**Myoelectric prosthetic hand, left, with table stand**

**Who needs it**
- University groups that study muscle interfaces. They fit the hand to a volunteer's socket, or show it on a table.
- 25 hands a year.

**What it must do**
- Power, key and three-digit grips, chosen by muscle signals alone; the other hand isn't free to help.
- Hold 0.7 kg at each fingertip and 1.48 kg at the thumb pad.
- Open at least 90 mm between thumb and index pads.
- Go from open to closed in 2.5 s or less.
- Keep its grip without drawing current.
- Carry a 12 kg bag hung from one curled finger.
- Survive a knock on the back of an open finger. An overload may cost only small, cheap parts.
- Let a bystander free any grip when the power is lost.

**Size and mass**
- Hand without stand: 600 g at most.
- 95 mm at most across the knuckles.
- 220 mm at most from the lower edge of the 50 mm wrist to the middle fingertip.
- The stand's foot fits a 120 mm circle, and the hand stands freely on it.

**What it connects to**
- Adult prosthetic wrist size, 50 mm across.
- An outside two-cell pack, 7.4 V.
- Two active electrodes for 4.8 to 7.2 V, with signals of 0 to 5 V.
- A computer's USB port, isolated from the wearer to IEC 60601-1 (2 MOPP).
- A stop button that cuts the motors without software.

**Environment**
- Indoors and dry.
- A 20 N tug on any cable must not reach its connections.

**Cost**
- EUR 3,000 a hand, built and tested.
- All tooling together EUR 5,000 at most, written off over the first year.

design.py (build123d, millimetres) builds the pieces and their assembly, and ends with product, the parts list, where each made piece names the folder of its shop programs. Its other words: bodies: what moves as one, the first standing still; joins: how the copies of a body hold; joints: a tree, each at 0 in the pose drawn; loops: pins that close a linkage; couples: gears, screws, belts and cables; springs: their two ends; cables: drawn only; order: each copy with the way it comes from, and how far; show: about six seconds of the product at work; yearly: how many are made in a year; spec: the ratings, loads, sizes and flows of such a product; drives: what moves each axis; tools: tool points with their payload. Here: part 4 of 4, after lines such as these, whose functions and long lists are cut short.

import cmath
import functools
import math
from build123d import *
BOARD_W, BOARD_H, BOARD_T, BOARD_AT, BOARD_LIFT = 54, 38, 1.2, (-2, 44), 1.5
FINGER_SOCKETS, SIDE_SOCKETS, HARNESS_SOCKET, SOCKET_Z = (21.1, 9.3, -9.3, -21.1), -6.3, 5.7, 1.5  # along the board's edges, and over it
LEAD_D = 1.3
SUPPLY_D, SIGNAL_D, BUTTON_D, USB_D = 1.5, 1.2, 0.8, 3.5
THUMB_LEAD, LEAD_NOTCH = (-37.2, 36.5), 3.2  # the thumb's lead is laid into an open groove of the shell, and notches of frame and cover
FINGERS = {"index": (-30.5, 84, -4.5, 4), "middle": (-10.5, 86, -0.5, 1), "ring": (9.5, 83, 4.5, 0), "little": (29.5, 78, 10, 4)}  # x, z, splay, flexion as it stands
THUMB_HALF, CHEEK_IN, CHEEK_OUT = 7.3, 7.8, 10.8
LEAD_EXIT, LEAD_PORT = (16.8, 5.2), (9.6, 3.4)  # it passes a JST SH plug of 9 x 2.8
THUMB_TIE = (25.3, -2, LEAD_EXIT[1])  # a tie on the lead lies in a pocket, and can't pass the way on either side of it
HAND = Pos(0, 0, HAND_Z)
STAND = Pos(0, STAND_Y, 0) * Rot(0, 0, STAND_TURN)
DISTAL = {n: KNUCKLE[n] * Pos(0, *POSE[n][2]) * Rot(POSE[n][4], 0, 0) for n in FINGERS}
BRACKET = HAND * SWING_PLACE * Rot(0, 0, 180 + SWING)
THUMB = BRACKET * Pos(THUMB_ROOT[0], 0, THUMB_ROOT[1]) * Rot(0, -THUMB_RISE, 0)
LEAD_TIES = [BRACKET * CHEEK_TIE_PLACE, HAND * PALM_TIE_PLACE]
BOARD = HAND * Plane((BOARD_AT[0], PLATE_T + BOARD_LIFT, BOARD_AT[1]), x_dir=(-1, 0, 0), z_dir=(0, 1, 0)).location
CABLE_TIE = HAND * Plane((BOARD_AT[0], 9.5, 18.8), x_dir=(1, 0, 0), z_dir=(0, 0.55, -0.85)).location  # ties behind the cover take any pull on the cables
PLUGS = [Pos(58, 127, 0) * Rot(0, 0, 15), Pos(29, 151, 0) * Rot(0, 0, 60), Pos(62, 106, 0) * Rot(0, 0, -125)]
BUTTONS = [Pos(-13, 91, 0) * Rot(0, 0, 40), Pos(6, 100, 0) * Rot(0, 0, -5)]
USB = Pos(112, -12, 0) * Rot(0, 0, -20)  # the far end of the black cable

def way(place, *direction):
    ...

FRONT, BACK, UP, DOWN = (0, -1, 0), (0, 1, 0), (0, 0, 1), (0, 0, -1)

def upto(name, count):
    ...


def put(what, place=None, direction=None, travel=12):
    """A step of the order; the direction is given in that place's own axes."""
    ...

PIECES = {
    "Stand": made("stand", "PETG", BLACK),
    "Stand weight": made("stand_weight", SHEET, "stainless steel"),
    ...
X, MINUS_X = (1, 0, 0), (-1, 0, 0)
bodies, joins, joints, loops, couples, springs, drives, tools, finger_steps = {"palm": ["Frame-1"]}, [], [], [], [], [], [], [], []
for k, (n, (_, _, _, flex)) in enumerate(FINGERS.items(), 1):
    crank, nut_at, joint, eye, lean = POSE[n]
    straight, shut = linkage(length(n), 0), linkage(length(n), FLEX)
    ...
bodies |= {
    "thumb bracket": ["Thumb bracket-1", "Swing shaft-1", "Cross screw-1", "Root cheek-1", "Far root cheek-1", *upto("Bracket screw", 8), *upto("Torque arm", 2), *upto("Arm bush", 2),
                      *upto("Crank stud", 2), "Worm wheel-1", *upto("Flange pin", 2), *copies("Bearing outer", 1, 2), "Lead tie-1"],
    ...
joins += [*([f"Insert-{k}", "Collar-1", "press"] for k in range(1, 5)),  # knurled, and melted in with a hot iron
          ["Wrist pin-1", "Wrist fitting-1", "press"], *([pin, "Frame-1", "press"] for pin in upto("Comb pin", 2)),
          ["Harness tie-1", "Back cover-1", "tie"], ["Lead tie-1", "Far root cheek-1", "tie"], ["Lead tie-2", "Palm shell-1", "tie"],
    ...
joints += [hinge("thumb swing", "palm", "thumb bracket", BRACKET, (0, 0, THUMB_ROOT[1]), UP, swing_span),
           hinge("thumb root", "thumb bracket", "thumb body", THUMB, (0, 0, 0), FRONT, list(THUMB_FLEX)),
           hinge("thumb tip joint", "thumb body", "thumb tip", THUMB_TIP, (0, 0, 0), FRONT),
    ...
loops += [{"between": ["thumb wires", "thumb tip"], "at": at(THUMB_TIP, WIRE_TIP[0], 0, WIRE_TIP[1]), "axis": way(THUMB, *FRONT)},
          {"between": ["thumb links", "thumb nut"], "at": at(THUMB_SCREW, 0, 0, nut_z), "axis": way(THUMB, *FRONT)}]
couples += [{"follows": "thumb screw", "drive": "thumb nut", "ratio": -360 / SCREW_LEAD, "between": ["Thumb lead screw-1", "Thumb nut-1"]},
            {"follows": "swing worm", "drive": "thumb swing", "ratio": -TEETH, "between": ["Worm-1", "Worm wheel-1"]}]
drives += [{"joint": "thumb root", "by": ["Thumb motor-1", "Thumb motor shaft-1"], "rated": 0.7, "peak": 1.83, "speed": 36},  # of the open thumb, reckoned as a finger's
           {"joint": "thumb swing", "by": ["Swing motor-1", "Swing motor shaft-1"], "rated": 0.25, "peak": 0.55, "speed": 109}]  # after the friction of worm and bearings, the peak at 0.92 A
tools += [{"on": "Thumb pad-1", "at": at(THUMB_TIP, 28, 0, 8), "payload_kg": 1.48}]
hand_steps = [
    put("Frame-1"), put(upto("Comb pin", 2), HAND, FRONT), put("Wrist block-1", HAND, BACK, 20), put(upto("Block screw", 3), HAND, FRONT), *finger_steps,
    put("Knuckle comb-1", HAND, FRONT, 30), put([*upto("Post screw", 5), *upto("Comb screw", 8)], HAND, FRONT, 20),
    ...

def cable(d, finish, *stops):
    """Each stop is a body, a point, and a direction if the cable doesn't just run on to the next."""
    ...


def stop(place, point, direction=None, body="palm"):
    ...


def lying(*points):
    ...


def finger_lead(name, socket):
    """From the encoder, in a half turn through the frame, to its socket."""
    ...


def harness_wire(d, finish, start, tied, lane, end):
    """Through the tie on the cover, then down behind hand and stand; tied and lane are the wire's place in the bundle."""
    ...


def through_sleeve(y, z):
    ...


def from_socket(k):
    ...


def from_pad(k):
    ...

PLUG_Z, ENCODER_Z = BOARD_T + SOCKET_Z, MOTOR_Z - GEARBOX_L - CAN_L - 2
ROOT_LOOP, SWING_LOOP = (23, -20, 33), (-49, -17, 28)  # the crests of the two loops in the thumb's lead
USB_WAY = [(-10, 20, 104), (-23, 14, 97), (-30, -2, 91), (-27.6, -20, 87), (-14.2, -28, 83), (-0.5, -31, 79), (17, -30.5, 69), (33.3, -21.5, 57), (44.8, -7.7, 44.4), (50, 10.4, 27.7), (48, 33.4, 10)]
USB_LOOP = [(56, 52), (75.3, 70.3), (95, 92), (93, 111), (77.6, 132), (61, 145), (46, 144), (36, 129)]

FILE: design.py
USB_TAIL = [(27.3, 112.3, 7), (24.5, 88, 8.5), (30.5, 60, 3), (44, 41, 2), (57, 22, 2), (80, 2, 2)]

# Rails: 7.4 V from a two-cell pack with its own protection, through the supply plug, PTFE wires of AWG 20 and a 5 A fuse. 3.3 V, 0.15 A, and 5 V, 0.15 A, from the board's regulators U8 and U9.
# The motor rail lies behind the switch Q1: under 3 A running, and 6.4 A for a moment if all six drivers limit at once.
# Drivers U2 to U7 (DRV8213, pulsed to 6 V): index, middle, ring, little, thumb root, swing. They limit the five screws' motors at 1.1 A (0.11 N m at the gearbox) and the swing's at 0.92 A, of a stall current of 1.6 A.
# Each reports its current to the controller U1, which doses the grip by it, ends a stall, and homes all six drives on their stops at 0.25 A; U1 also measures the motor rail, and stops each finger at 70 degrees by its encoder's count.
# A 0.5 A resettable fuse in each motor's line ends a stall that U1 doesn't.
# Each motor's lead has two doubled cores for the motor, and four for its Hall encoder (3.3 V, ground, A and B, each on an interrupt line of its own); sockets J1 to J6.
# Screws and worm lock themselves, so there are no brakes; without power the thumb is wound open with a 1.5 mm hex key, by 14 mm a turn at its pad.
# Socket J7 takes the black cable, a serial line that is isolated from the computer in its USB plug.
# Socket J8 takes both electrode leads (5 V, ground, and a signal of 0 to 5 V that is divided to 3.2 V for U1's converter), the grip button (to U1), and the stop button.
# The electrodes are the usual active ones for 4.8 to 7.2 V, such as the 13E200.
# The stop button latches, and is normally closed in the gate line of Q1: pressed, unplugged or with a broken wire, it cuts the motor rail without U1.
cables = [
    *[finger_lead(n, u) for n, u in zip(FINGERS, FINGER_SOCKETS)],
    # The thumb's lead is tied in its body, on the far root cheek and in the palm's groove. The root's free loop is 34 long and spans 24 at most; the swing's is 35 long and spans 28 at most.
    cable(LEAD_D, "black rubber", stop(THUMB, (44.5, THUMB_TIE[1], 6.4), (-1, 0, -0.15), "thumb body"), stop(THUMB, (35, *THUMB_TIE[1:]), MINUS_X, "thumb body"),
          stop(THUMB, THUMB_TIE, MINUS_X, "thumb body"), stop(THUMB, (LEAD_EXIT[0] + 1.5, -THUMB_HALF, LEAD_EXIT[1]), (-0.2, -1, 0), "thumb body"),
          stop(BRACKET, ROOT_LOOP, (-1, 0, -0.2), "thumb bracket"), stop(LEAD_TIES[0], (LEAD_D / 2 + 0.1, 0, 0), DOWN, "thumb bracket"), stop(HAND, SWING_LOOP, BACK),
          stop(LEAD_TIES[1], (LEAD_D / 2 + 0.1, 0, 0), UP), stop(HAND, (THUMB_LEAD[0], 1.5, THUMB_LEAD[1]), BACK), stop(BOARD, (BOARD_W / 2, SIDE_SOCKETS, PLUG_Z), MINUS_X)),
    cable(LEAD_D, "black rubber", stop(HAND, (13.8, -11, 6), (1, 0.5, 0.2)), stop(HAND, (21, -9.3, 9.6)), stop(HAND, (25.3, -8.5, 16)), stop(HAND, (27.6, -5.5, 24.5)),
          stop(HAND, (28.9, 1.5, 31), (0.1, 1, 0.7)), stop(BOARD, (-BOARD_W / 2, SIDE_SOCKETS, PLUG_Z), X)),
    cable(USB_D, "black rubber", stop(BOARD, (0, -BOARD_H / 2, PLUG_Z + 0.5), FRONT), stop(CABLE_TIE, (0, 0, 0), UP), stop(HAND, (BOARD_AT[0], 12.5, 15.5), (0, 1, -0.7)),
          *lying(*USB_WAY, *[(x, y, USB_D / 2 + 0.1) for x, y in USB_LOOP], *USB_TAIL), stop(USB, (0, 0, 4.5), X)),
    *[harness_wire(SUPPLY_D, finish, from_pad(k), (1.6 * k - 0.8, -0.8), (1.7 * k, -1.7), [*through_sleeve(0.85 - 1.7 * k, -0.7), stop(PLUGS[0], (0, 2 - 4 * k, 3), X)]) for k, finish in enumerate(("red rubber", "black rubber"))],
    harness_wire(SIGNAL_D, "yellow rubber", from_socket(0), (-0.65, 0.6), (0, 0), [*through_sleeve(0.75, 0.9), stop(PLUGS[1], (0, 0, 2.2), X)]),
    harness_wire(SIGNAL_D, "red rubber", from_socket(1), (0.65, 0.6), (1.7, 0), [*through_sleeve(-0.75, 0.9), *lying((38, 126, 8), (58, 122, 9)), stop(PLUGS[2], (0, 0, 2.2), X)]),
    *[harness_wire(BUTTON_D, ("black rubber", "#23408e rubber")[k % 2], from_socket(2 + k), (0.9 * k - 1.35, 1.7), (k - 4.5, -0.8), [stop(BUTTONS[k // 2], (5 * (k % 2) - 2.5, -6, 1.7), BACK)]) for k in range(4)]]

FIST = {f"{n} knuckle": 70 - FINGERS[n][3] for n in FINGERS}  # the controller's limit
OPEN = {f"{n} knuckle": 0 for n in FINGERS}

product = {
    "name": "Myoelectric prosthetic hand on its stand",
    "yearly": 25,
    "pieces": PIECES,
    "bodies": bodies,
    "joins": joins,
    "joints": joints,
    "loops": loops,
    "couples": couples,
    "springs": springs,
    "drives": drives,
    "tools": tools,
    "cables": cables,
    "order": [put("Stand-1"), put("Stand weight-1", HAND, DOWN), put(upto("Weight screw", 4), HAND, DOWN, 20), put("Collar-1", HAND, UP, 20), put("Collar screw-1", STAND, X, 25), put(upto("Insert", 4), HAND, UP), put("Wrist fitting-1", HAND, UP), put(upto("Fitting screw", 4), HAND, UP),
              {"group": "hand", "steps": hand_steps}, put("@hand", HAND, UP, 25), put("Wrist pin-1", HAND, X, 30), put("Lock knob-1", HAND, X),
              put(["Harness sleeve-1", "Supply plug-1", *upto("Electrode plug", 2), "Button-1", "Stop button-1", "USB plug-1"], HAND, UP)],
    "show": [{"move": FIST | {"thumb swing": -38}, "seconds": 1.7},  # power grip
             {"move": {"thumb root": 32}, "seconds": 1.1},  # key grip
             {"move": OPEN | {"thumb root": -4}, "seconds": 1.7},
             {"move": {"thumb swing": 38}, "seconds": 0.7},
             {"move": FIST | {"index knuckle": 37, "middle knuckle": 45, "thumb root": 20}, "seconds": 1.7},  # three-digit grip
             {"move": OPEN | {"thumb swing": 0, "thumb root": 0}, "seconds": 1.7}],
    "spec": {"grams": 1120, "volts": 7.4,
             "loads": [{"on": "Fingertip-3", "newtons": 6.8, "way": way(DISTAL["ring"], *BACK)}, {"on": "Thumb pad-1", "newtons": 14.5, "way": way(THUMB, *DOWN)}]},
}
